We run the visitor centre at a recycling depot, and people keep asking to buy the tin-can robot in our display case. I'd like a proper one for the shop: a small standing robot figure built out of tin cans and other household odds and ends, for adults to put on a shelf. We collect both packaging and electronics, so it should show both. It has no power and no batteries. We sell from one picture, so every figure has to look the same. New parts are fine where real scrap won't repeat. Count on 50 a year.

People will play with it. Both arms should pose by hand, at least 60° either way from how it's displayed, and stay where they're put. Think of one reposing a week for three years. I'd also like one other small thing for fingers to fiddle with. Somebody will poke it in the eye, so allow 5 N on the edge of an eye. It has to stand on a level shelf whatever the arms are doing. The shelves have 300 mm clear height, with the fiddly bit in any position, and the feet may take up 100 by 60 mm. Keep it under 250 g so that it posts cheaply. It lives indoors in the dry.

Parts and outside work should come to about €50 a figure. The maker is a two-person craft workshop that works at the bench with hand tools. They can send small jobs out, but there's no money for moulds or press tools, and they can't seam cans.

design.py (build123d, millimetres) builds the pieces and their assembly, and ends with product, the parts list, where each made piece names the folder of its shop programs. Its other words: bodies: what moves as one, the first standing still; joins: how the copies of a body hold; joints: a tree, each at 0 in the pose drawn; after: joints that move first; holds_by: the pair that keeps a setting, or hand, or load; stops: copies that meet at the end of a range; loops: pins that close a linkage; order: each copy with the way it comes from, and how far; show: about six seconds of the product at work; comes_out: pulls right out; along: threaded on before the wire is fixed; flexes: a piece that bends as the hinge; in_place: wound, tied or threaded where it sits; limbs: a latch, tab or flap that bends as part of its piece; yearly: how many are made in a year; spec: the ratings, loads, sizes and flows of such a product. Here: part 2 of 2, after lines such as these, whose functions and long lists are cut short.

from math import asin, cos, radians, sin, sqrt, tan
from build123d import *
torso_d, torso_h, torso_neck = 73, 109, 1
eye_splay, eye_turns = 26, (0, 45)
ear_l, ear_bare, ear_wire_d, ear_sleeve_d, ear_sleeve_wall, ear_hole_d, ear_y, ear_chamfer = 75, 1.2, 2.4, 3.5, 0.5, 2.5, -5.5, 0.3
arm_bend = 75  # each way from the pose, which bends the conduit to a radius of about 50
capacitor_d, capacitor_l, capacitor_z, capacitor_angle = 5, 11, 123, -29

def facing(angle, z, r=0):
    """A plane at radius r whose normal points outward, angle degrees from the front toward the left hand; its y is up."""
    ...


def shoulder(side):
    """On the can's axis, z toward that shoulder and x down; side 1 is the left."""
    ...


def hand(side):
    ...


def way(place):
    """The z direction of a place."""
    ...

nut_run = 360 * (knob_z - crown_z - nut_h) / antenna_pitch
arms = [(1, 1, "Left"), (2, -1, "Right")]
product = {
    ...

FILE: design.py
    "stops": [{"joint": "lock nut", "at": 0, "between": ["Antenna nut-2", "Head cap-1"]},
              {"joint": "lock nut", "at": nut_run, "between": ["Antenna nut-2", "Knob-1"]},
              {"joint": "antenna", "at": -nut_run, "between": ["Antenna nut-2", "Head cap-1"]}],
    # No supply, no drive and no cable
    "order": [
        {"put": ["Torso-1", "Torso end-1"]},
        *[step for k in (1, 2) for step in (
            {"group": f"leg {k}", "steps": [
                {"put": [f"Foot-{k}", f"Foot gasket-{k}"]},
                {"put": [f"Leg-{k}"], "from": [0, 0, 1], "travel": 10},
                {"put": [f"Washer-{k}"], "from": [0, 0, -1], "travel": 12},
                {"put": [f"Leg screw-{k}"], "from": [0, 0, -1], "travel": 28}]},
            {"put": [f"@leg {k}"], "from": [0, 0, -1], "travel": 10})],
        {"put": ["Washer-3", "Washer-4"], "from": [0, 0, 1], "travel": 115},
        {"put": ["Leg screw-3", "Leg screw-4"], "from": [0, 0, 1], "travel": 130},
        {"put": ["Screw block-1"], "path": [[0, 15, 0], [0, 0, torso_h]]},
        {"group": "board", "steps": [
            {"put": ["Chest board-1"]},
            {"put": ["VGA body-1", "VGA shell-1", "VGA lug-1"], "from": [0, -1, 0], "travel": 10},
            {"put": ["HDMI shell-1", "HDMI insert-1"], "from": [0, -1, 0], "travel": 10},
            {"put": ["Board packer-1"], "from": [0, 1, 0], "travel": 10}]},
        {"put": ["@board"], "from": [0, -1, 0], "travel": 15},
        {"put": ["Board screw-1"], "from": [0, -1, 0], "travel": 20},
        {"put": ["Board tie-1"], "in_place": "tied"},
        {"put": ["Capacitor-1", "Capacitor leads-1"], "from": list(facing(capacitor_angle, 0).z_dir), "travel": 15},
        {"group": "head", "steps": [
            {"put": ["Head-1", "Head end-1"]},
            {"put": ["Mouth-1"], "from": [0, -1, 0], "travel": 10},
            {"put": ["Mouth stitch-1"], "in_place": "threaded"}]},
        # The yoke hangs from the collar by the neck screw, which keeps its post central and upright while the arms' stems are glued in.
        # The screw is run down lightly here, and tightened with the face forward once the epoxy has set, before the ears go in.
        {"group": "neck", "steps": [
            {"put": ["Yoke-1"]},
            {"put": ["Collar-1", "Collar gasket-1"], "from": [0, 0, 1], "travel": 15},
            {"put": ["@head"], "from": [0, 0, 1], "travel": 15},
            {"put": ["Washer-5"], "from": [0, 0, 1], "travel": 60},
            {"put": ["Neck screw-1"], "from": [0, 0, 1], "travel": 75}]},
        {"put": ["@neck"], "from": [0, 0, 1], "travel": 45},
        *[step for k, side, name in arms for step in (
            {"group": f"{name.lower()} arm", "steps": [
                {"put": [f"{name} arm wire-1"]},
                {"put": [f"Ring pull-{k}"], "along": f"{name.lower()} wire"},
                {"put": [f"{name} hand cap-1"], "along": f"{name.lower()} wire"},
                {"put": [f"{name} arm-1"], "from": way(hand(side) * Rot(180, 0, 0)), "travel": 15},
                {"put": [f"Shoulder cap-{k}"], "along": f"{name} arm wire-1"}]},
            {"put": [f"@{name.lower()} arm"], "from": way(shoulder(side)), "travel": 25})],
        {"put": ["Ear wire-1"], "from": [1, 0, 0], "travel": ear_l},
        {"put": ["Ear sleeve-1"], "from": [1, 0, 0], "travel": 15},
        {"put": ["Ear sleeve-2"], "from": [-1, 0, 0], "travel": 15},
        {"group": "cap", "steps": [
            {"put": ["Head liner-1"]},
            {"put": ["Antenna nut-1"], "from": [0, 0, 1], "travel": 10},
            {"put": ["Head cap-1", "Head gasket-1"], "from": [0, 0, 1], "travel": 18},
            *[step for k, side in ((1, -1), (2, 1)) for step in (
                *[{"put": [f"{piece}-{k}"], "from": list(facing(side * eye_splay, 0).z_dir), "travel": 10}
                  for piece in ("Eye saddle", "Eye cup", "Pupil")],
                {"put": [f"Eye tie-{k}"], "in_place": "threaded"})]]},
        {"put": ["@cap"], "from": [0, 0, 1], "travel": 25},
        {"group": "antenna", "steps": [
            {"put": ["Antenna screw-1", "Knob-1"]},
            {"put": ["Antenna nut-2"], "from": [0, 0, -1], "travel": 25}]},
        {"put": ["@antenna"], "from": [0, 0, 1], "travel": 20},
    ],
    "show": [
        {"move": {"left arm": arm_bend, "right arm": -arm_bend}, "seconds": 1.2},
        {"move": {"left arm": -arm_bend, "right arm": arm_bend, "lock nut": nut_run}, "seconds": 1.4},
        {"move": {"left arm": arm_bend, "antenna": -nut_run}, "seconds": 1.4},
        {"move": {"left arm": 0, "right arm": 0, "antenna": 0}, "seconds": 1.4},
        {"move": {"lock nut": 0}, "seconds": 0.8},
    ],
    "spec": {"grams": 175},
}
